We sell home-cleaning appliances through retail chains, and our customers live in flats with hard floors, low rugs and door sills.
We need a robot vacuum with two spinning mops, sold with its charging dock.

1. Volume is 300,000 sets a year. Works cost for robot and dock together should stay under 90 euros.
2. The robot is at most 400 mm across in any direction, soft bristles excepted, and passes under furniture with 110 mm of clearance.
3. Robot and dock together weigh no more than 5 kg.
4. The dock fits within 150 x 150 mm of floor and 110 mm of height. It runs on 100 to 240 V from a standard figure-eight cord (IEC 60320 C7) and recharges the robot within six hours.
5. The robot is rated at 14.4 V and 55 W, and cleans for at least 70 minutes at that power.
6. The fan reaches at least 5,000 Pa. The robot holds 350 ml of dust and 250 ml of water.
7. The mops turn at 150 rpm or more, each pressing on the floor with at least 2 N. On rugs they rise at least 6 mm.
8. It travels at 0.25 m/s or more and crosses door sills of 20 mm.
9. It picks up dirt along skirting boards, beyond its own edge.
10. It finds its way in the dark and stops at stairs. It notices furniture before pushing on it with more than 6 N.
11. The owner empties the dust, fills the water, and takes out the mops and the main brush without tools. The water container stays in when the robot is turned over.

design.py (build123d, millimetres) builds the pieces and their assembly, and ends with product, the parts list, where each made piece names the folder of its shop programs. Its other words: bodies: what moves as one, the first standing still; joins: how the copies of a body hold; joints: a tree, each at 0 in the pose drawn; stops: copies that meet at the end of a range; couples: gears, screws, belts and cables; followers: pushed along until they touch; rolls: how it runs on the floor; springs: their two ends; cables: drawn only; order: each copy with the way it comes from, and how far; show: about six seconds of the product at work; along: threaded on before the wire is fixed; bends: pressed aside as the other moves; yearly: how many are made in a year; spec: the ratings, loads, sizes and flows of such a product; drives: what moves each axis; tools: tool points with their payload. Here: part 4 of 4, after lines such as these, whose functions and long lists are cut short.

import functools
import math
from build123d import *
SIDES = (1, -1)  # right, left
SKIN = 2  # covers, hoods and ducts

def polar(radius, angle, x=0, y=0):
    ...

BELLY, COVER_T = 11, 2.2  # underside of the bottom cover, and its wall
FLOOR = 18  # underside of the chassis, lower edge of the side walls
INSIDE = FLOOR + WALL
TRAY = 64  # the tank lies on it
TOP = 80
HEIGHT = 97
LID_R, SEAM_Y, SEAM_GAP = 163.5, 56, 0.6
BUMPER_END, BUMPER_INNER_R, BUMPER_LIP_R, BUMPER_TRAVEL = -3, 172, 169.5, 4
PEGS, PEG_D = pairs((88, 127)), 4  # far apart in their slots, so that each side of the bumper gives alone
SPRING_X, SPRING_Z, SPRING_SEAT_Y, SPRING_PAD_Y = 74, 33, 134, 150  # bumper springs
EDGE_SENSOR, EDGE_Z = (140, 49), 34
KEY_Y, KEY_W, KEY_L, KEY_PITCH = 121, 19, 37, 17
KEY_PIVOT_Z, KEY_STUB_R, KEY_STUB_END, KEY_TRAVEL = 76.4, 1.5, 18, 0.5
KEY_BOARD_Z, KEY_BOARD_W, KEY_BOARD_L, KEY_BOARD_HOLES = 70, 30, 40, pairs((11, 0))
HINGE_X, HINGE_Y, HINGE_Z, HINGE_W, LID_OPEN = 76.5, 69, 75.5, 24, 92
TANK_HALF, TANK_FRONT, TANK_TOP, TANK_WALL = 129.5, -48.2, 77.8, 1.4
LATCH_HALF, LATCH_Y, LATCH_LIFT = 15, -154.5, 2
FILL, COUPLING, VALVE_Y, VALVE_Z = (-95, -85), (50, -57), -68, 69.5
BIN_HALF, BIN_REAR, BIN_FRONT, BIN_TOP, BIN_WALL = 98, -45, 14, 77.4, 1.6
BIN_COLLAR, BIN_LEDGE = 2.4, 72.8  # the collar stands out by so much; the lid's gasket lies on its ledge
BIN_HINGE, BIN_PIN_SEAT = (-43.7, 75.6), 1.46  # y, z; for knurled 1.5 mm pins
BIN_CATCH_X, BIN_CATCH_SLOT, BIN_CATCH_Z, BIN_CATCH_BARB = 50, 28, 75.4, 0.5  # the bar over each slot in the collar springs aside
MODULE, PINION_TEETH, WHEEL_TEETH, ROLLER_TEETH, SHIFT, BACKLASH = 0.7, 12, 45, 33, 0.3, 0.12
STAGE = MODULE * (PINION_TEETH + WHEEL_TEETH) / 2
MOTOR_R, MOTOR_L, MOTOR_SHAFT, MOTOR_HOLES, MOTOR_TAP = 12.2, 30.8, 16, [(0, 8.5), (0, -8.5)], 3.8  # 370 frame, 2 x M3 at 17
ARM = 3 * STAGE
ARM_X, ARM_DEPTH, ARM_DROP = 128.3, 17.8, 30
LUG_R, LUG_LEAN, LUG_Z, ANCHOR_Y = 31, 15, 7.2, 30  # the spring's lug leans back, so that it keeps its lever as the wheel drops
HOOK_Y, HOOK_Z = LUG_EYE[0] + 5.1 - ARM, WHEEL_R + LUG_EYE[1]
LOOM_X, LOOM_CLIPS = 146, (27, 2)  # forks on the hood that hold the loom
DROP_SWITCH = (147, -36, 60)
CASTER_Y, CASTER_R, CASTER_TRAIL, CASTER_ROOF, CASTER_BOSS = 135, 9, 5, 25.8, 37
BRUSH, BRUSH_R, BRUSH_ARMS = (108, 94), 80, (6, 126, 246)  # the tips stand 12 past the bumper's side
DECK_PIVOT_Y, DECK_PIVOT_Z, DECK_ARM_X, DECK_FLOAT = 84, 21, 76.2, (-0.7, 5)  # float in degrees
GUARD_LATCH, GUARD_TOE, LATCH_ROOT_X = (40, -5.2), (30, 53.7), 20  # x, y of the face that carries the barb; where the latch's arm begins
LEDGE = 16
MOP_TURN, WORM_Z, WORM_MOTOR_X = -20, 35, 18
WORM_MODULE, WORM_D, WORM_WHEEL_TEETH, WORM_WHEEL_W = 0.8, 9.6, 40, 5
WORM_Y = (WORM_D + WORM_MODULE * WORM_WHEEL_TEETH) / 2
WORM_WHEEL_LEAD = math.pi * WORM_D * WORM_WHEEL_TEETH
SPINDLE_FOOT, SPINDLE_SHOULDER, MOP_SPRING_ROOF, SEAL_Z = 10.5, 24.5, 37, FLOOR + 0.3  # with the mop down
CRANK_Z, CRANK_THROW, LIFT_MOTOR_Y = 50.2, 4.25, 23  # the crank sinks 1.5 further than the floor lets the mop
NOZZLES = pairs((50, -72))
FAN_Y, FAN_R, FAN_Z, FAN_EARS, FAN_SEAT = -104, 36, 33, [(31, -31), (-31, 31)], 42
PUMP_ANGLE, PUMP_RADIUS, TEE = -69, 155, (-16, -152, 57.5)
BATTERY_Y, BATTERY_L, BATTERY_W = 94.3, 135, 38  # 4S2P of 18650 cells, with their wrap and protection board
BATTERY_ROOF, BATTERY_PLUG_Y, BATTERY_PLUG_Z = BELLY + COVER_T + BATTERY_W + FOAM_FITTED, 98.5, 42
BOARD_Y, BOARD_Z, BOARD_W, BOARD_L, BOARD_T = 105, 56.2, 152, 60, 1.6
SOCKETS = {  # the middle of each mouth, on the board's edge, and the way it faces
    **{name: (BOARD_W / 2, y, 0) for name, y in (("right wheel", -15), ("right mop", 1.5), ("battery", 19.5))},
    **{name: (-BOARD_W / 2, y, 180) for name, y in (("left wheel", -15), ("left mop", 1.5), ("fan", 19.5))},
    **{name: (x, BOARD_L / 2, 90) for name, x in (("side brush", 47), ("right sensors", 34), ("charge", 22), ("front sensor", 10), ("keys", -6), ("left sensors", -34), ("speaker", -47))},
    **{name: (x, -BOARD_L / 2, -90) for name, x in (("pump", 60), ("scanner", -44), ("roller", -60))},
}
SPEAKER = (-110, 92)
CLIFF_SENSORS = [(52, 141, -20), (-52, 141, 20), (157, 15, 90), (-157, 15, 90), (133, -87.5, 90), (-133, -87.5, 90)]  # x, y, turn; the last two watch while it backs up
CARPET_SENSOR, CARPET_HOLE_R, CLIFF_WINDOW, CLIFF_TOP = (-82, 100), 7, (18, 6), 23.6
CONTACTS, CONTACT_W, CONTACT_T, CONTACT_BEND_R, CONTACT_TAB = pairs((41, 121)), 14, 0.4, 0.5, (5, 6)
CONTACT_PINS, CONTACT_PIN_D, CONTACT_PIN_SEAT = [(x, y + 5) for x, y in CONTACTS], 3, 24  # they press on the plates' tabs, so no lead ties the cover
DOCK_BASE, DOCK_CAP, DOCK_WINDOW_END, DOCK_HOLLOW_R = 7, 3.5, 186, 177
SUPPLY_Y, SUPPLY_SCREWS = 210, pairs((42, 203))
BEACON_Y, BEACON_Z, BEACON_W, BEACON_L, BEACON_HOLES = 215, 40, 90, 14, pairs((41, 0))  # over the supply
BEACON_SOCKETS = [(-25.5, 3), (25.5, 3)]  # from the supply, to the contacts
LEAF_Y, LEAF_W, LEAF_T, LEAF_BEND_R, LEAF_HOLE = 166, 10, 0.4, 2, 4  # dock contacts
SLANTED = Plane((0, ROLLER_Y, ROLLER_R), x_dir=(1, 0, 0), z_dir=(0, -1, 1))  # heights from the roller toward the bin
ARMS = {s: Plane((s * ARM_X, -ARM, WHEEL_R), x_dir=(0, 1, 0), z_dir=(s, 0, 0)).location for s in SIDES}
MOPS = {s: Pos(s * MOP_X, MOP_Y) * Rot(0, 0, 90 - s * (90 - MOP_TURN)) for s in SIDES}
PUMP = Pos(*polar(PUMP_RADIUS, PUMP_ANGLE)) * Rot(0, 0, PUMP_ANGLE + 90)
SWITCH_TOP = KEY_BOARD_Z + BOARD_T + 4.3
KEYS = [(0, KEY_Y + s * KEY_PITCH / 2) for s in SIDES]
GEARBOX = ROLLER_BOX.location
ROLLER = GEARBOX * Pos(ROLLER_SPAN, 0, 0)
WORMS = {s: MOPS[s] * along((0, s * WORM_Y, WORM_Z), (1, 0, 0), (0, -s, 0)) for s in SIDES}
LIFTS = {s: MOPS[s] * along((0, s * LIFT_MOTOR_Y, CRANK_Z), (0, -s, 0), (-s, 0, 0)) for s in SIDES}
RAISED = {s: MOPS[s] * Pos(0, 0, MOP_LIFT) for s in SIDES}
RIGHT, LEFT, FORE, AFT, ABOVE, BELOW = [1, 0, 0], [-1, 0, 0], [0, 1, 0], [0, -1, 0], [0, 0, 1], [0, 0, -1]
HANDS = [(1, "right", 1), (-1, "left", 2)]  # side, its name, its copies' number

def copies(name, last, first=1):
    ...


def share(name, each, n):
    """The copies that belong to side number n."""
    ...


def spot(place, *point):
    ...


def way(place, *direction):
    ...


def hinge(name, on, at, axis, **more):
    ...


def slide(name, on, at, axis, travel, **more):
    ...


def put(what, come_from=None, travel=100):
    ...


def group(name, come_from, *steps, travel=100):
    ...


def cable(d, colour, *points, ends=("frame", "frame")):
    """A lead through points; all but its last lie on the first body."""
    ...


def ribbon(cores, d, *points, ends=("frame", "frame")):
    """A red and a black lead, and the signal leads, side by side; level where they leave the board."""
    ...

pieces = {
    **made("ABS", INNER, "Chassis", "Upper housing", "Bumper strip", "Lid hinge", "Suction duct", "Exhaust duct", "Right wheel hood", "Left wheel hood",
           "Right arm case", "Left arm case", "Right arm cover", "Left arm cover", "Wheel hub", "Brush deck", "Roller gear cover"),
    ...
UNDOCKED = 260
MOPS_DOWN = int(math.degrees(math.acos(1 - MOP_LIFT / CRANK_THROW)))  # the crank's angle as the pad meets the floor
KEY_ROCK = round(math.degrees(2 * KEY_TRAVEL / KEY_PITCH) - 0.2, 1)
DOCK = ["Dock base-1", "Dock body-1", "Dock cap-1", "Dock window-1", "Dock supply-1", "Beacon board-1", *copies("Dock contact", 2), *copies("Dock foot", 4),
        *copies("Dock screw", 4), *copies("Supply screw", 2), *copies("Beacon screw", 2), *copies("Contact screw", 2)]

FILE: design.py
bodies = {
    "frame": ["Chassis-1"],
    "lid": ["Lid-1", *copies("Lid hinge", 2)],
    "bumper": ["Bumper-1", "Bumper window-1", "Bumper strip-1", *copies("Strip screw", 8)],
    "keys": ["Key cap-1"],
    "power key": ["Key plunger-1"],
    "home key": ["Key plunger-2"],
    "scanner": ["Scanner head-1"],
    "fan": ["Impeller-1"],
    "tank": ["Tank shell-1", "Tank floor-1", "Fill plug-1", "Outlet valve-1", "Latch spring-1"],
    "latch": ["Tank latch-1"],
    "bin": ["Bin-1", "Inlet flap-1", "Filter-1", "Filter gasket-2", "Bin gasket-1", *copies("Bin pin", 2)],
    "bin lid": ["Bin lid-1"],
    "caster": ["Caster fork-1", "Caster stem-1", "Grip ring-1", "Caster axle-1"],
    "caster wheel": ["Caster wheel-1"],
    "deck": ["Brush deck-1", "Roller gear case-1", "Roller gear cover-1", "Roller motor-1", "Gear pin-3", "Bearing outer ring-1", "Roller cap-1", "Roller guard-1", "Guard lip-1",
             *share("Motor screw", 2, 3), *copies("Gear case screw", 3), *copies("Deck screw", 2)],
    "roller": ["Roller gear-1", "Bearing inner ring-1", "Roller drive end-1", "Roller tube-1", "Roller sleeve-1", "Roller idle end-1"],
    "roller cluster": ["Cluster gear-5"],
    "roller rotor": ["Roller rotor-1", "Pinion-3"],
    "side brush": ["Brush shaft-1", "Side brush-1", "Brush screw-1", *copies("Brush tuft", 3)],
    "dock": DOCK,
}
joints = [
    hinge("lid", "frame", [0, HINGE_Y, HINGE_Z], LEFT, range=[0, LID_OPEN], holds_by="hand"),
    slide("bumper", "frame", [0, PEGS[0][1], FLOOR], AFT, [0, BUMPER_TRAVEL]),  # struck on one side it also swings, by about a degree
    hinge("keys", "frame", [0, KEY_Y, KEY_PIVOT_Z], LEFT, range=[-KEY_ROCK, KEY_ROCK], holds_by="hand"),  # the two switches' own springs keep it level
    *[slide(name, "frame", [x, y, SWITCH_TOP - 2], ABOVE, [-KEY_TRAVEL, 0]) for name, (x, y) in zip(("power key", "home key"), KEYS)],
    hinge("scanner", "frame", [0, SEAM_Y, TOP], ABOVE),
    hinge("fan", "frame", [0, FAN_Y, FAN_Z + 19], ABOVE),
    slide("tank", "frame", [0, -100, TRAY], AFT, [0, 130], comes_out=True, after={"latch": LATCH_LIFT}),
    slide("latch", "tank", [0, LATCH_Y, TRAY + 3], ABOVE, [0, LATCH_LIFT]),
    slide("bin", "frame", [0, -20, 50], ABOVE, [0, 70], lifts_off=True, comes_out=True, after={"lid": LID_OPEN}),
    hinge("bin lid", "bin", [0, *BIN_HINGE], RIGHT, range=[0, 101], holds_by=["Bin lid-1", "Bin-1"], after={"lid": LID_OPEN}),
    hinge("caster", "frame", [0, CASTER_Y, 30], ABOVE),
    hinge("caster wheel", "caster", [0, CASTER_Y - CASTER_TRAIL, CASTER_R], RIGHT),
    hinge("deck", "frame", [0, DECK_PIVOT_Y, DECK_PIVOT_Z], LEFT, range=list(DECK_FLOAT), holds_by="load", lifted=True),  # it rides on its roller
    hinge("roller", "deck", spot(ROLLER, 0, 0, 4), RIGHT),
    hinge("roller cluster", "deck", spot(GEARBOX, STAGE, 0, 10), RIGHT),
    hinge("roller rotor", "deck", spot(GEARBOX, 0, 0, 0), RIGHT),
    hinge("side brush", "frame", [*BRUSH, FLOOR], ABOVE),
    slide("dock", "frame", [0, CONTACTS[0][1], BELLY], FORE, [0, UNDOCKED], loose=True),
]
STAGE_RATIO = -WHEEL_TEETH / PINION_TEETH
couples = [
    {"follows": "roller cluster", "drive": "roller", "ratio": -ROLLER_TEETH / PINION_TEETH, "between": ["Cluster gear-5", "Roller gear-1"]},
    {"follows": "roller rotor", "drive": "roller cluster", "ratio": STAGE_RATIO, "between": ["Pinion-3", "Cluster gear-5"]},
]
drives = [
    {"joint": "roller", "by": ["Roller motor-1", "Roller rotor-1"], "rated": 0.075, "peak": 0.15, "speed": 7800},
    {"joint": "side brush", "by": ["Brush motor-1", "Brush shaft-1"], "rated": 0.03, "peak": 0.12, "speed": 1200},
    {"joint": "scanner", "by": ["Scanner-1", "Scanner head-1"], "rated": 0.003, "peak": 0.01, "speed": 1800},
    {"joint": "fan", "by": ["Fan-1", "Impeller-1"], "rated": 0.0075, "peak": 0.012, "speed": 198000},
]
stops = [
    {"joint": "lid", "at": 0, "between": ["Lid-1", "Upper housing-1"]},
    {"joint": "lid", "at": LID_OPEN, "between": ["Lid hinge-1", "Front panel-1"]},
    {"joint": "bumper", "at": 0, "between": ["Bumper strip-1", "Chassis-1"]},
    {"joint": "bumper", "at": BUMPER_TRAVEL, "between": ["Bumper strip-1", "Chassis-1"]},
    {"joint": "keys", "at": KEY_ROCK, "between": ["Key cap-1", "Key switch-1"]},
    {"joint": "keys", "at": -KEY_ROCK, "between": ["Key cap-1", "Key switch-2"]},
    {"joint": "latch", "at": 0, "between": ["Tank latch-1", "Tank floor-1"]},
    {"joint": "latch", "at": LATCH_LIFT, "between": ["Tank latch-1", "Tank shell-1"]},
    {"joint": "deck", "at": DECK_FLOAT[0], "between": ["Brush deck-1", "Bottom cover-1"]},
    {"joint": "deck", "at": DECK_FLOAT[1], "between": ["Brush deck-1", "Upper housing-1"]},
]
springs = [{"copy": "Latch spring-1", "from": ["tank", [0, LATCH_Y, TANK_TOP - TANK_WALL]], "to": ["latch", [0, LATCH_Y, TRAY + TANK_WALL + SKIN]]}]
joins = [
    ["Bumper window-1", "Bumper-1", "glue"], ["Tank floor-1", "Tank shell-1", "weld"], ["Fill plug-1", "Tank shell-1", "snap"], ["Outlet valve-1", "Tank shell-1", "press"],
    ["Tank coupling-1", "Upper housing-1", "snap"], ["Bellows-1", "Upper housing-1", "press"], ["Filter-1", "Bin-1", "rests"],
    ["Filter gasket-1", "Suction duct-1", "glue"], ["Fan gasket-1", "Suction duct-1", "glue"], ["Exhaust foam-1", "Exhaust duct-1", "glue"],
    ["Duct gasket-1", "Suction duct-1", "glue"], ["Filter gasket-2", "Filter-1", "glue"], ["Bin gasket-1", "Bin-1", "glue"],
    ["Inlet flap-1", "Bin-1", "glue"], ["Battery pad-1", "Chassis-1", "glue"],
    ["Caster stem-1", "Caster fork-1", "press"], ["Caster axle-1", "Caster fork-1", "press"],
    ["Gear pin-3", "Roller gear case-1", "press"], ["Bearing outer ring-1", "Roller gear case-1", "glue"], ["Bearing inner ring-1", "Roller gear-1", "press"],
    ["Pinion-3", "Roller rotor-1", "press"], ["Roller sleeve-1", "Roller tube-1", "press"], ["Roller drive end-1", "Roller tube-1", "glue"], ["Roller idle end-1", "Roller tube-1", "glue"],
    ["Roller guard-1", "Brush deck-1", "snap"], ["Guard lip-1", "Roller guard-1", "glue"],
    ["Water tee-1", "Exhaust duct-1", "snap"], ["Carpet sensor-1", "Chassis-1", "glue"], ["Speaker-1", "Chassis-1", "glue"], ["Dock cap-1", "Dock body-1", "glue"], ["Dock window-1", "Dock body-1", "glue"],
    *[[tuft, "Side brush-1", "overmould"] for tuft in copies("Brush tuft", 3)],
    *[[sensor, "Chassis-1", "snap"] for sensor in copies("Cliff sensor", 6)],
    *[[foot, "Dock base-1", "glue"] for foot in copies("Dock foot", 4)],
]
followers = [{"joint": name, "between": [f"Key plunger-{n}", "Key cap-1"], "toward": 1} for n, name in enumerate(("power key", "home key"), 1)]
wheel_steps, mop_steps, holder_steps = [], [], []

for side, hand, n in HANDS:
    arm, mop, outboard, inboard = ARMS[side], MOPS[side], [side, 0, 0], [-side, 0, 0]
    case, cover, hood, mop_case, mop_cover = (f"{hand.title()} {name}-1" for name in ("arm case", "arm cover", "wheel hood", "mop case", "mop cover"))
    first, second = share("Cluster gear", 2, n)
    gear_pins, rings = [f"Long gear pin-{n}", f"Gear pin-{n}"], [f"Worm bearing outer ring-{n}", f"Worm bearing inner ring-{n}"]
    bodies.update({
        f"{hand} arm": [case, cover, f"Wheel motor-{n}", f"Inner bush-{n}", f"Outer bush-{n}", *gear_pins, *share("Motor screw", 2, n), *share("Arm screw", 3, n)],
        f"{hand} wheel": [f"Axle-{n}", f"Output gear-{n}", f"Wheel hub-{n}", f"Tyre-{n}"],
        f"{hand} second cluster": [second],
        f"{hand} first cluster": [first],
        f"{hand} wheel rotor": [f"Wheel rotor-{n}", f"Pinion-{n}"],
        f"{hand} mop": [f"Worm wheel-{n}", f"Mop spring-{n}"],
        f"{hand} worm": [f"Mop rotor-{n}", f"Worm-{n}", f"Worm screw-{n}", rings[1]],
        f"{hand} lift crank": [f"Lift shaft-{n}", f"Lift crank-{n}"],
        f"{hand} mop lift": [f"{name}-{n}" for name in ("Mop spindle", "Magnet", "Lift collar", "Collar screw", "Mop stem", "Mop holder", "Hook tape", "Mop pad")],
    })
    joints += [
        hinge(f"{hand} arm", "frame", spot(arm, 0, 0, 0), LEFT, range=[0, ARM_DROP], holds_by="load", lifted=True),
        hinge(f"{hand} wheel", f"{hand} arm", spot(arm, ARM, 0, 0), RIGHT),
        hinge(f"{hand} second cluster", f"{hand} arm", spot(arm, 2 * STAGE, 0, 10), RIGHT),
        hinge(f"{hand} first cluster", f"{hand} arm", spot(arm, STAGE, 0, 6), RIGHT),
        hinge(f"{hand} wheel rotor", f"{hand} arm", spot(arm, 0, 0, 0), RIGHT),
        hinge(f"{hand} mop", "frame", spot(mop, 0, 0, WORM_Z), ABOVE),
        hinge(f"{hand} worm", "frame", spot(WORMS[side], 0, 0, 0), way(mop, 1, 0, 0)),
        hinge(f"{hand} lift crank", "frame", spot(LIFTS[side], 0, 0, 0), way(LIFTS[side], 0, 0, 1), range=[0, 180], lifted=True),
        slide(f"{hand} mop lift", f"{hand} mop", spot(mop, 0, 0, WORM_Z), ABOVE, [-2 * CRANK_THROW, 0], lifted=True),  # on the floor it stops at MOP_LIFT, and its spring presses
    ]
    couples += [
        {"follows": f"{hand} second cluster", "drive": f"{hand} wheel", "ratio": STAGE_RATIO, "between": [second, f"Output gear-{n}"]},
        {"follows": f"{hand} first cluster", "drive": f"{hand} second cluster", "ratio": STAGE_RATIO, "between": [first, second]},
        {"follows": f"{hand} wheel rotor", "drive": f"{hand} first cluster", "ratio": STAGE_RATIO, "between": [f"Pinion-{n}", first]},
        {"follows": f"{hand} worm", "drive": f"{hand} mop", "ratio": side * WORM_WHEEL_TEETH, "between": [f"Worm-{n}", f"Worm wheel-{n}"]},
    ]
    followers.append({"joint": f"{hand} mop lift", "between": [f"Lift collar-{n}", f"Lift crank-{n}"], "toward": -1})
    drives += [
        {"joint": f"{hand} wheel", "by": [f"Wheel motor-{n}", f"Wheel rotor-{n}"], "rated": 0.3, "peak": 1, "speed": 490},
        {"joint": f"{hand} mop", "by": [f"Mop motor-{n}", f"Mop rotor-{n}"], "rated": 0.2, "peak": 0.6, "speed": 1080},
        {"joint": f"{hand} lift crank", "by": [f"Lift motor-{n}", f"Lift shaft-{n}"], "rated": 0.08, "peak": 0.25, "speed": 180},
    ]
    stops += [{"joint": f"{hand} arm", "at": angle, "between": [case, hood]} for angle in (0, ARM_DROP)]
    stops += [{"joint": f"{hand} lift crank", "at": angle, "between": [f"Lift crank-{n}", mop_cover]} for angle in (0, 180)]
    lug_x = side * (ARM_X + LUG_Z)
    springs += [
        {"copy": f"Arm spring-{n}", "from": ["frame", [lug_x, ANCHOR_Y, HOOK_Z]], "to": [f"{hand} arm", [lug_x, HOOK_Y, HOOK_Z]]},
        {"copy": f"Mop spring-{n}", "from": [f"{hand} mop", spot(mop, 0, 0, MOP_SPRING_ROOF)], "to": [f"{hand} mop lift", spot(RAISED[side], 0, 0, SPINDLE_SHOULDER)]},
        {"copy": f"Bumper spring-{n}", "from": ["frame", [side * SPRING_X, SPRING_SEAT_Y, SPRING_Z]], "to": ["bumper", [side * SPRING_X, SPRING_PAD_Y, SPRING_Z]]},
    ]
    joins += [
        *[[pin, case, "press"] for pin in gear_pins],
        [rings[1], f"Worm-{n}", "press"], [f"Contact pin-{n}", "Chassis-1", "press"],
        [f"Inner bush-{n}", case, "press"], [f"Outer bush-{n}", cover, "press"], [f"Pinion-{n}", f"Wheel rotor-{n}", "press"],
        [f"Output gear-{n}", f"Axle-{n}", "press"], [f"Wheel hub-{n}", f"Axle-{n}", "press"], [f"Tyre-{n}", f"Wheel hub-{n}", "overmould"],
        [f"Lip seal-{n}", mop_case, "press"], [f"Lift crank-{n}", f"Lift shaft-{n}", "press"],
        [f"Magnet-{n}", f"Mop spindle-{n}", "glue"], [f"Mop stem-{n}", f"Magnet-{n}", "magnet"], [f"Mop holder-{n}", f"Mop stem-{n}", "overmould"],
        [f"Hook tape-{n}", f"Mop holder-{n}", "glue"], [f"Mop pad-{n}", f"Mop holder-{n}", "press"],  # the pad is stretched over the boss and clings to the hook tape
        [f"Lid hinge-{n}", "Lid-1", "weld"], [f"Bin pin-{n}", "Bin-1", "press"], [f"Key switch-{n}", "Key board-1", "solder"], [f"Charge plate-{n}", "Bottom cover-1", "stake"],
    ]
    wheel_steps += [
        *group(f"{hand} wheel module", ABOVE,
               put(case), put([f"Inner bush-{n}", *gear_pins], outboard, 40),
               put([f"Wheel motor-{n}", f"Wheel rotor-{n}"], inboard, 60), put(share("Motor screw", 2, n), outboard, 40), put(f"Pinion-{n}", outboard, 40),
               put(first, outboard, 40), put(second, outboard, 40),
               group(f"{hand} road wheel", inboard, put(f"Wheel hub-{n}"), put(f"Tyre-{n}", outboard, 30), put(f"Axle-{n}", outboard, 30), travel=60), put(f"Output gear-{n}", outboard, 40),
               group(f"{hand} gear cover", outboard, put(cover), put(f"Outer bush-{n}", inboard, 20), travel=40), put(share("Arm screw", 3, n), outboard, 20)),
        put(hood, ABOVE), put(share("Hood screw", 3, n), ABOVE), put([f"Arm spring-{n}", f"Drop switch-{n}"], ABOVE), put(f"Switch screw-{n}", ABOVE),
    ]
    mop_steps += [
        *group(f"{hand} mop module", ABOVE,
               put(mop_case), put(f"Lip seal-{n}", BELOW, 20),
               group(f"{hand} worm motor", ABOVE, put([f"Mop motor-{n}", f"Mop rotor-{n}"]), put(f"Motor plate-{n}", way(mop, -1, 0, 0), 30),
                     put([*share("Plate screw", 2, n), f"Worm-{n}"], way(mop, -1, 0, 0), 30), put(f"Worm screw-{n}", way(WORMS[side], 0, 1, 0), 20),
                     put(rings, way(mop, -1, 0, 0), 20), travel=40),
               {**put(f"Worm wheel-{n}", ABOVE, 40), "lead": round(WORM_WHEEL_LEAD), "at": spot(mop, 0, 0, WORM_Z)},
               put(mop_cover, ABOVE, 40), put(share("Mop case screw", 2, n), ABOVE, 30), put(f"Mop spring-{n}", BELOW, 40), put(f"Mop spindle-{n}", BELOW, 60), put(f"Magnet-{n}", BELOW, 30),
               group(f"{hand} lift drive", ABOVE, put([f"Lift motor-{n}", f"Lift shaft-{n}"]), put(f"Lift crank-{n}", way(LIFTS[side], 0, 0, 1), 20), travel=40),
               put([f"Motor strap-{n}", f"Lift collar-{n}"], ABOVE, 30), put([*share("Strap screw", 2, n), f"Collar screw-{n}"], ABOVE, 30)),
        put(share("Mop screw", 3, n), ABOVE),
    ]
    holder_steps += group(f"{hand} mop disc", BELOW, put(f"Mop stem-{n}"), put(f"Mop holder-{n}", BELOW, 30), put(f"Hook tape-{n}", BELOW, 20), put(f"Mop pad-{n}", BELOW, 20), travel=40)

order = [
    put("Chassis-1"), put("Rear wall-1", ABOVE), put(copies("Wall screw", 5), ABOVE),
    *group("caster unit", BELOW, put("Caster fork-1"), put("Caster wheel-1", BELOW, 30), put("Caster axle-1", RIGHT, 40),
           put("Caster stem-1", ABOVE, 20), put("Grip ring-1", ABOVE, 10), travel=45),
    put("Battery pad-1", BELOW), put(copies("Contact pin", 2), ABOVE),
    put([*copies("Cliff sensor", 6), "Carpet sensor-1", "Speaker-1", "Front sensor-1", "Edge sensor-1", *copies("Bumper switch", 2), "Pump-1"], ABOVE),
    put([*copies("Sensor screw", 2), "Edge sensor screw-1", *share("Switch screw", 2, 2), "Pump screw-1"], ABOVE),
    *mop_steps,
    *group("suction", ABOVE, put("Suction duct-1"), put("Filter gasket-1", FORE, 20), put("Fan gasket-1", ABOVE, 40), put("Duct gasket-1", BELOW, 20)), put(share("Duct screw", 2, 1), ABOVE),
    put(["Fan-1", "Impeller-1"], ABOVE), put(copies("Fan screw", 2), ABOVE),
    *group("exhaust", ABOVE, put("Exhaust duct-1"), put("Exhaust foam-1", BELOW, 40)), put([*share("Duct screw", 2, 2), "Water tee-1"], ABOVE),
    *wheel_steps,
    put(["Brush motor-1", "Brush shaft-1"], ABOVE), put("Counterweight-1", ABOVE), put(copies("Brush motor screw", 3), ABOVE), put(copies("Weight screw", 2), BELOW),
    put("Main board-1", ABOVE), put(copies("Board screw", 4), ABOVE),
    *group("top", ABOVE, put("Upper housing-1"), put("Bellows-1", way(SLANTED.location, 0, 0, -1), 30)), put(copies("Housing screw", 6), BELOW),
    put(["Scanner-1", "Scanner head-1"], ABOVE), put("Turret cap-1", ABOVE), put(copies("Turret screw", 4), ABOVE),
    *group("keys", ABOVE, put("Key board-1"), put([*copies("Key switch", 2), *copies("Key plunger", 2)], ABOVE, 20)), put(copies("Key board screw", 2), ABOVE), put("Key cap-1", ABOVE),
    *group("dust bin", ABOVE, put("Bin-1"), put("Inlet flap-1", ABOVE), group("filter", ABOVE, put("Filter-1"), put("Filter gasket-2", AFT, 20)), put("Bin gasket-1", ABOVE),
           {"put": ["Bin lid-1"], "turn": {"at": [0, BIN_FRONT + BIN_COLLAR - BIN_WALL, BIN_CATCH_Z], "axis": LEFT, "angle": 5}, "path": [[0, -1, 0], [0, 0, 40]]},
           put("Bin pin-1", RIGHT, 20), put("Bin pin-2", LEFT, 20)),
    put("Tank coupling-1", ABOVE, 30),
    {"group": "water tank", "steps": [put("Tank floor-1"), put("Tank latch-1", ABOVE, 30), put("Latch spring-1", ABOVE, 30), put("Tank shell-1", ABOVE, 30),
                                      put("Fill plug-1", ABOVE, 20), put("Outlet valve-1", FORE, 30)]},
    {**put("@water tank", AFT, 130), "aside": {"Tank latch-1": [0, 0, LATCH_LIFT]}},  # it slides under the tray's lips, and its latch rides up on its ramp
    *group("hinged lid", ABOVE, put("Lid-1"), put(copies("Lid hinge", 2), BELOW, 30)), put("Front panel-1", ABOVE), put(copies("Panel screw", 8), BELOW),
    put(copies("Bumper spring", 2), FORE, 50),
    *group("front", FORE, put("Bumper-1"), put("Bumper window-1", AFT, 200), travel=200), put("Bumper strip-1", BELOW, 30), put(copies("Strip screw", 8), BELOW, 30),
    *group("brush module", BELOW, put("Brush deck-1"), put("Roller gear case-1", LEFT, 30), put(copies("Deck screw", 2), LEFT, 30),
           put(["Roller motor-1", "Roller rotor-1"], RIGHT, 30), put([*share("Motor screw", 2, 3), "Gear pin-3"], LEFT, 40),
           put(["Bearing outer ring-1", "Bearing inner ring-1"], LEFT, 40), put(["Roller gear-1", "Pinion-3"], LEFT, 40), put("Cluster gear-5", LEFT, 40),
           put("Roller gear cover-1", LEFT, 30), put(copies("Gear case screw", 3), LEFT, 30)),
    put("Battery-1", BELOW),
    *group("underside", BELOW, put("Bottom cover-1"), put(copies("Charge plate", 2), BELOW, 20), travel=40), put(copies("Cover screw", 7), BELOW, 30),
    {"group": "brush roller", "steps": [put("Roller tube-1"), put("Roller sleeve-1", RIGHT, 170), put("Roller drive end-1", LEFT, 20), put("Roller idle end-1", RIGHT, 20), put("Roller cap-1", RIGHT, 20)]},
    {"put": ["@brush roller"], "path": [[8.8, 0, 0], [0, 0, -60]]},
    {"group": "guard", "steps": [put("Roller guard-1"), put("Guard lip-1", BELOW, 10)]},
    {"put": ["@guard"], "turn": {"at": [0, GUARD_TOE[1], LEDGE], "axis": RIGHT, "angle": 12}, "path": [[0, 0.8, 0], [0, 0, -40]]},
    *group("sweeper", BELOW, put(copies("Brush tuft", 3)), put("Side brush-1", ABOVE, 20), travel=30), put("Brush screw-1", BELOW, 20),
    *holder_steps,
    *group("dock", FORE, put("Dock base-1"), put(["Dock supply-1", *copies("Dock contact", 2)], ABOVE, 50),
           put([*copies("Supply screw", 2), *copies("Contact screw", 2)], ABOVE, 50), put("Beacon board-1", ABOVE, 50), put(copies("Beacon screw", 2), ABOVE, 50),
           group("dock tower", ABOVE, put("Dock body-1"), put("Dock window-1", BELOW), put("Dock cap-1", ABOVE, 20)),
           put([*copies("Dock screw", 4), *copies("Dock foot", 4)], BELOW, 30)),
]

def plug(name, across=0):
    """The mouth of a socket on the main board, and a point straight out from it."""
    x, y, facing = SOCKETS[name]
    x, y = polar(across, facing + 90, x, BOARD_Y + y)
    return [(*polar(out, facing, x, y), PLUG_Z) for out in (0, 2)]


def on_side(side, *points):
    return [(side * x, y, z) for x, y, z in points]


def trunk(z):
    """One lane of the loom that runs through the forks of the wheel's hood, and drops under the tank's tray."""
    fore, aft = LOOM_CLIPS
    plan = [(124.5, 60), (142.5, 45), (LOOM_X, fore + 6), (LOOM_X, fore - 6), (LOOM_X, aft + 6), (LOOM_X, aft - 6), (155, -26), (156.5, -44), (154, -63), (147.5, -76)]
    return [*[(x, y, z) for x, y in plan], (138.5, -89, z - 10.5)]


PLUG_Z = BOARD_Z + BOARD_T + 2.4
BEACON_PLUG = (BEACON_Y + BEACON_SOCKETS[0][1], BEACON_Z + BOARD_T + 6)  # y, z
TO_PIN = [(49, 140, 46), (51, 132, 35), (48.5, 127, 27.6), (CONTACT_PINS[0][0] + 0.8, CONTACT_PINS[0][1], CONTACT_PIN_SEAT + 2)]
PACK_LEAD = [  # x, y, z, and the way across the lead; its slack hangs in the bay beside the pack
    (BOARD_W / 2 - 5, BOARD_Y + SOCKETS["battery"][1], 61.5, 90), (86, BOARD_Y + SOCKETS["battery"][1], 61.5, 90), (96, 119.5, 60, 40), (97.5, 109.5, 57, -20), (91.5, 101, 52, -65),
    *[(x, BATTERY_PLUG_Y, z, -90) for x, z in ((87, 41), (87, 29), (85.2, 24.4), (80.7, 22.6), (76.2, 24.4), (74.3, 29), (74.2, 35), (72.2, 40), (BATTERY_L / 2 - 2, BATTERY_PLUG_Z))],
]
RED, DARK, BLUE, CLEAR_TUBE = "#c0281e plastic", "black rubber", "#3a6fc4 plastic", "#d8dcdc plastic"

# Rails
#   19.8 V 1 A   dock supply > beacon board (1.5 A fuse) > dock contacts > charge plates > contact pins > socket "charge" > BQ24650 charger > pack
#   14.4 V       pack, with its protection and thermistor > socket "battery" (two 8.5 A contacts a pole) > 15 A fuse > main switch > motor drivers and fan;
#                6.6 A with every drive at its rating, 13 A with all at their limits
#   5 V 2 A      TPS5430 from the switched 14.4 V or from the dock: scanner, pump, front and carpet sensors, amplifier
#   3.3 V 0.8 A  AMS1117 from 5 V: controller, mapping module, inertial sensor, encoders, switches, cliff and edge sensors, keys
# Loads, each with its driver or input, and the socket of its lead
#   wheel motors    DRV8870, limited to 1.2 A; Hall encoder and drop switch on inputs    "right wheel", "left wheel"
#   mop motors      DRV8870, limited to 2 A; the shunt is read                           "right mop", "left mop"
#   lift motors     DRV8870, limited to 0.33 A; the shunt shows the crank on its stop    "right mop", "left mop"
#   roller motor    DRV8870, limited to 2 A; the shunt is read                           "roller"
#   side brush      AO3400A with shunt, 0.6 A peak                                       "side brush"
#   fan             its own driver, 2.4 A; speed by PWM, tacho back                      "fan"
#   pump            AO3400A with shunt, 0.2 A                                            "pump"
#   scanner         its own motor driver, 0.4 A; serial line                             "scanner"
#   cliff sensors, bumper switches, edge and carpet sensors on inputs                    "right sensors", "left sensors"
#   rear cliff sensors on inputs                                                         "right wheel", "left wheel"
#   front sensor on a serial line; keys on inputs; speaker on a PAM8302                  "front sensor", "keys", "speaker"
# Sheathed leads are black (fan 4 cores, wheel 5) or blue (carpet sensor 4, cliff sensors and switches 3); all others are drawn core by core.
# The pack and the roller's motor have sockets of their own, and their leads reach out of the robot, so both are plugged in before they go in.
# Once soldered, the terminals of the fan and of the wheel, mop and lift motors are covered with UV-cured acrylic resin; silicone would foul the brushes.
# There is no stop button: either key, a dropped wheel, a cliff, a stall or the watchdog turns all drivers off, and a long press opens the main switch.
cables = [
    *[cable(1 if colour == BLUE else 1.8, colour, *[(*polar(1.9 * k, across, x, y), z) for x, y, z, across in PACK_LEAD])
      for k, colour in enumerate((RED, RED, BLUE, DARK, DARK), -2)],  # AWG 18, and the thermistor
    cable(3, DARK, plug("fan")[0], (-92, 123, 62.5), (-106, 106, 69), *on_side(-1, *trunk(71.3)[:-2], (147.5, -76, 68.5), (139, -88, 61), (122, -106, 56.5), (98, -115, 56), (72, -129, 57), (42, -124, 58), (13, -108, 57.5))),
    *ribbon(2, 0.9, *plug("pump"), (63, 68, 55.5), (72, 67, 53.5), (88, 68, 54), (104, 67, 58), *trunk(60.2)[:-1], (140, -88, 52), (122, -110, 52), (100, -115, 52), (82, -128, 50), spot(PUMP, 18, 0, INSIDE + 21)),
    *[cable(1, colour, *plug("side brush", 2 * s), (52, 143.5 + 0.7 * s, 63.5), (74, 137 + 0.7 * s, 67), (97 + 0.7 * s, 117, 67), (105 + 0.7 * s, 107, 64.5), (BRUSH[0] + 0.7 * s, BRUSH[1] + 8, 59))
      for s, colour in zip(SIDES, (DARK, RED))],  # on the outer ways of a three-way JST PH plug, which fits no other socket
    *ribbon(5, 0.8, *[(x, y, z - 0.8) for x, y, z in plug("scanner")], (-44, 68, 60), (-43.5, 61.5, 63.5), (-39.5, 56.5, 67.5), (-32, SEAM_Y, 68)),
    *ribbon(5, 0.8, *plug("keys"), (-4, 144.5, 63), (-1.5, 147, 68), (0, 145.3, 72.2), (0, KEY_Y + KEY_BOARD_L / 2, 73.1)),
    *ribbon(6, 0.9, *plug("front sensor"), (10, 146, 58.5), (10, 150, 53)),
    cable(1.2, RED, *plug("charge", -1), (28, 142.5, 58), (41, 143.5, 54), *on_side(1, *TO_PIN)),
    cable(1.2, DARK, *plug("charge", 1), (16, 142, 57), (0, 142.5, 55.5), (-30, 142.8, 55), (-42, 143.5, 53.5), *on_side(-1, *TO_PIN)),
    *ribbon(5, 0.7, *plug("right sensors", -3.5), (44, 142.5, 57.5), (60, 142, 56), (78, 131, 52), (104, 115, 45), (123, 99, 43), (127.5, 78, 42), (130.5, 57, 42), (EDGE_SENSOR[0] + 3.5, EDGE_SENSOR[1] + 3, 42)),
    cable(1.2, BLUE, *plug("left sensors", 3.5), (-44, 142, 57.5), (-60, 142, 56), (-78, 131, 52), (-95, 120, 44), (-92, 106, 36), (*CARPET_SENSOR, 26)),
    *[cable(1, colour, *plug("speaker", 0.625 * s), (-54, 143, 64 - 0.7 * s), (-74, 137, 62 - 0.7 * s), (-99, 119, 50 - 0.8 * s), (-108 - s, 102, 36), (SPEAKER[0] - 3 * s, SPEAKER[1], INSIDE + 5))
      for s, colour in zip(SIDES, (RED, DARK))],  # on the board's only two-way JST GH plug, so that it does not swap with the roller's
    *ribbon(2, 1.2, *plug("roller"), (-58, 67, 59.5), (-50, 63.5, 57), (-30, 64, 57), (4, 64, 57), (11, 61, 52), (5, 56, 45.5), (-24, 54.5, 45), spot(GEARBOX, 0, 5.25, -MOTOR_L - 9.7), ends=("frame", "deck")),
    # water: tank > pump > tee with its valve > nozzles
    cable(3, CLEAR_TUBE, (*COUPLING, 55), (49, -60, 47.5), (45, -76, 45), (42, -104, 50), (41, -130, 55.5), (39.5, -143.5, 52), spot(PUMP, -16, 4, 44)),
    cable(3, CLEAR_TUBE, spot(PUMP, -16, -4, 44), (39.5, -154.3, 52), (29, -152.5, 57), (14, -150.5, TEE[2]), (TEE[0] + 18, *TEE[1:])),
    cable(3, CLEAR_TUBE, (TEE[0], TEE[1] + 6, TEE[2]), (-11, -136, 56), (14, -128, 53), (30, -106, 53), (36, -84, 51), (47, -73, 39), (*NOZZLES[0], 28)),
    cable(3, CLEAR_TUBE, (TEE[0] - 6, *TEE[1:]), (-34, -148, 56.5), (-42, -130, 53.5), (-42, -100, 51), (-44, -81, 47), (-49, -73, 38), (*NOZZLES[1], 28)),
    # dock
    *[cable(1.2, colour, *[(BEACON_SOCKETS[0][0] - s, y, z) for y, z in ((SUPPLY_Y - 13, 30), (191.5, 34), (191, 44), (200, 54), (213, 54.5), BEACON_PLUG)], ends=("dock", "dock"))
      for s, colour in zip(SIDES, (RED, DARK))],
]
for side, hand, n in HANDS:
    start = (BEACON_SOCKETS[1][0] - side, *BEACON_PLUG)
    over = [(26, 213, 56)] if side > 0 else [(23, 220, 56), (0, 220, 59), (-22, 217, 60)]
    cables += [
        cable(1, RED if side > 0 else DARK, start, *over, *on_side(side, (34, 201, 54), (42, 189, 38), (45, 184.5, 12), (45, 183, 5), (43.5, 177, 2.8), (41, 170.5, 4), (41, 168, 7), (41, LEAF_Y - 0.5, DOCK_BASE + LEAF_T)), ends=("dock", "dock")),
        cable(2.4, DARK, *plug(f"{hand} wheel"), *on_side(side, (94, 86, 62), (112, 75, 64.2), *trunk(64.4), (124, -93, 53), (108, -85, 55), (98, -75, 56), (94.8, -64.5, 53.5)),
              spot(ARMS[side], 0, side * 10.5, -MOTOR_L - 3.1), ends=("frame", f"{hand} arm")),
        cable(1.2, BLUE, *plug(f"{hand} wheel", -side * 4), *on_side(side, (94, 82, 60.8), (111, 72, 62), *trunk(62)[:-4], (155, -28, 62), (DROP_SWITCH[0] + 6, DROP_SWITCH[1] - 4.5, 63))),
        cable(1.2, BLUE, *plug(f"{hand} wheel", side * 4), *on_side(side, (90, 88, 58), (103, 75, 58), *trunk(58.6)[:-2], (150, -75.5, 58.6), (143, -86.5, 48), (135, -91.5, 37), (*CLIFF_SENSORS[4][:2], CLIFF_TOP))),
        *ribbon(5, 0.7, *plug(f"{hand} mop", side * 2), *on_side(side, (90, 106, 63), (108, 91, 68.5), *trunk(68.6), (124, -95, 58.5), (104, -86, 59), (89, -68, 59.5), (84.5, -62, 58)), spot(LIFTS[side], 0, 0, -26)[:2] + [CRANK_Z + 5]),
        *[cable(1.2, colour, *plug(f"{hand} mop", -side * (4 + s)), *on_side(side, (90, 101 - s, 62), (107 - s, 88, 66.3), *[(x - 0.7 * s, y, z) for x, y, z in trunk(66.5)], (131 - 2 * s, -101 - 5 * s, 45)),
                spot(MOPS[side], WORM_MOTOR_X + MOTOR_L + 2.5, side * (WORM_Y - s * 8), WORM_Z)) for s, colour in zip(SIDES, (RED, DARK))],
        cable(1.2, BLUE, *plug(f"{hand} sensors", side * 3), *on_side(side, (35, 145, 58), (46, 147, 50), (52, 143, 38), (*CLIFF_SENSORS[0][:2], CLIFF_TOP))),
        cable(1.2, BLUE, *plug(f"{hand} sensors", side), *on_side(side, (38, 144, 59.5), (52, 143, 54), (61, 137, 46.5), (SPRING_X - 6, 135, 44))),
        cable(1.2, BLUE, *plug(f"{hand} sensors", -side), *on_side(side, (41, 143, 61), (60, 143, 59), (78, 133, 54), (104, 116, 48), (123, 99, 48.5), (127.5, 78, 49), (131, 58, 50), (148, 46, 50), (156, 34, 44), (CLIFF_SENSORS[2][0], 18, CLIFF_TOP))),
    ]

product = {
    "name": "Robot vacuum with two spinning mops, and its charging dock",
    "yearly": 300000,
    "pieces": pieces,
    "bodies": bodies,
    "joins": joins,
    "joints": joints,
    "stops": stops,
    "couples": couples,
    "followers": followers,
    "springs": springs,
    "drives": drives,
    "bends": [["Bellows-1", "Brush deck-1"], *[[tuft, "Roller sleeve-1"] for tuft in copies("Brush tuft", 3)]],
    "rolls": {"along": FORE, "wheels": [["right wheel", "Tyre-1"], ["left wheel", "Tyre-2"], ["caster wheel", "Caster wheel-1"]]},
    "tools": [{"on": "Bin-1", "at": [0, -20, 45], "payload_kg": 0.2}, {"on": "Tank shell-1", "at": [0, -105, 71], "payload_kg": 0.29}],
    "cables": cables,
    "order": order,
    "show": [
        {"move": {"scanner": 360}, "seconds": 0.4},
        {"move": {"roll": -UNDOCKED, "dock": UNDOCKED, "scanner": 1440, "fan": 1440}, "seconds": 1.4},
        {"move": {"right lift crank": MOPS_DOWN, "left lift crank": MOPS_DOWN, "scanner": 1800, "fan": 2160}, "seconds": 0.6},
        {"move": {"roll": -60, "dock": 60, "right mop": -1080, "left mop": 1080, "roller": -2160, "side brush": 1080, "scanner": 3600, "fan": 5400}, "seconds": 2.4, "steady": True},
        {"move": {"right lift crank": 0, "left lift crank": 0, "roll": 0, "dock": 0, "scanner": 4320}, "seconds": 0.7},
        {"move": {"lid": LID_OPEN}, "seconds": 0.8},
        {"move": {"lid": 0}, "seconds": 0.5},
    ],
    "spec": {
        "size": [351, None, HEIGHT], "volts": 14.4, "watts": 55,
        "grams": 4100,
        "flows": [{"of": "water", "bar": 0.001, "in": [COUPLING[0], VALVE_Y - 20, VALVE_Z], "out": [*COUPLING, 56], "bore": 0.8}],
    },
}
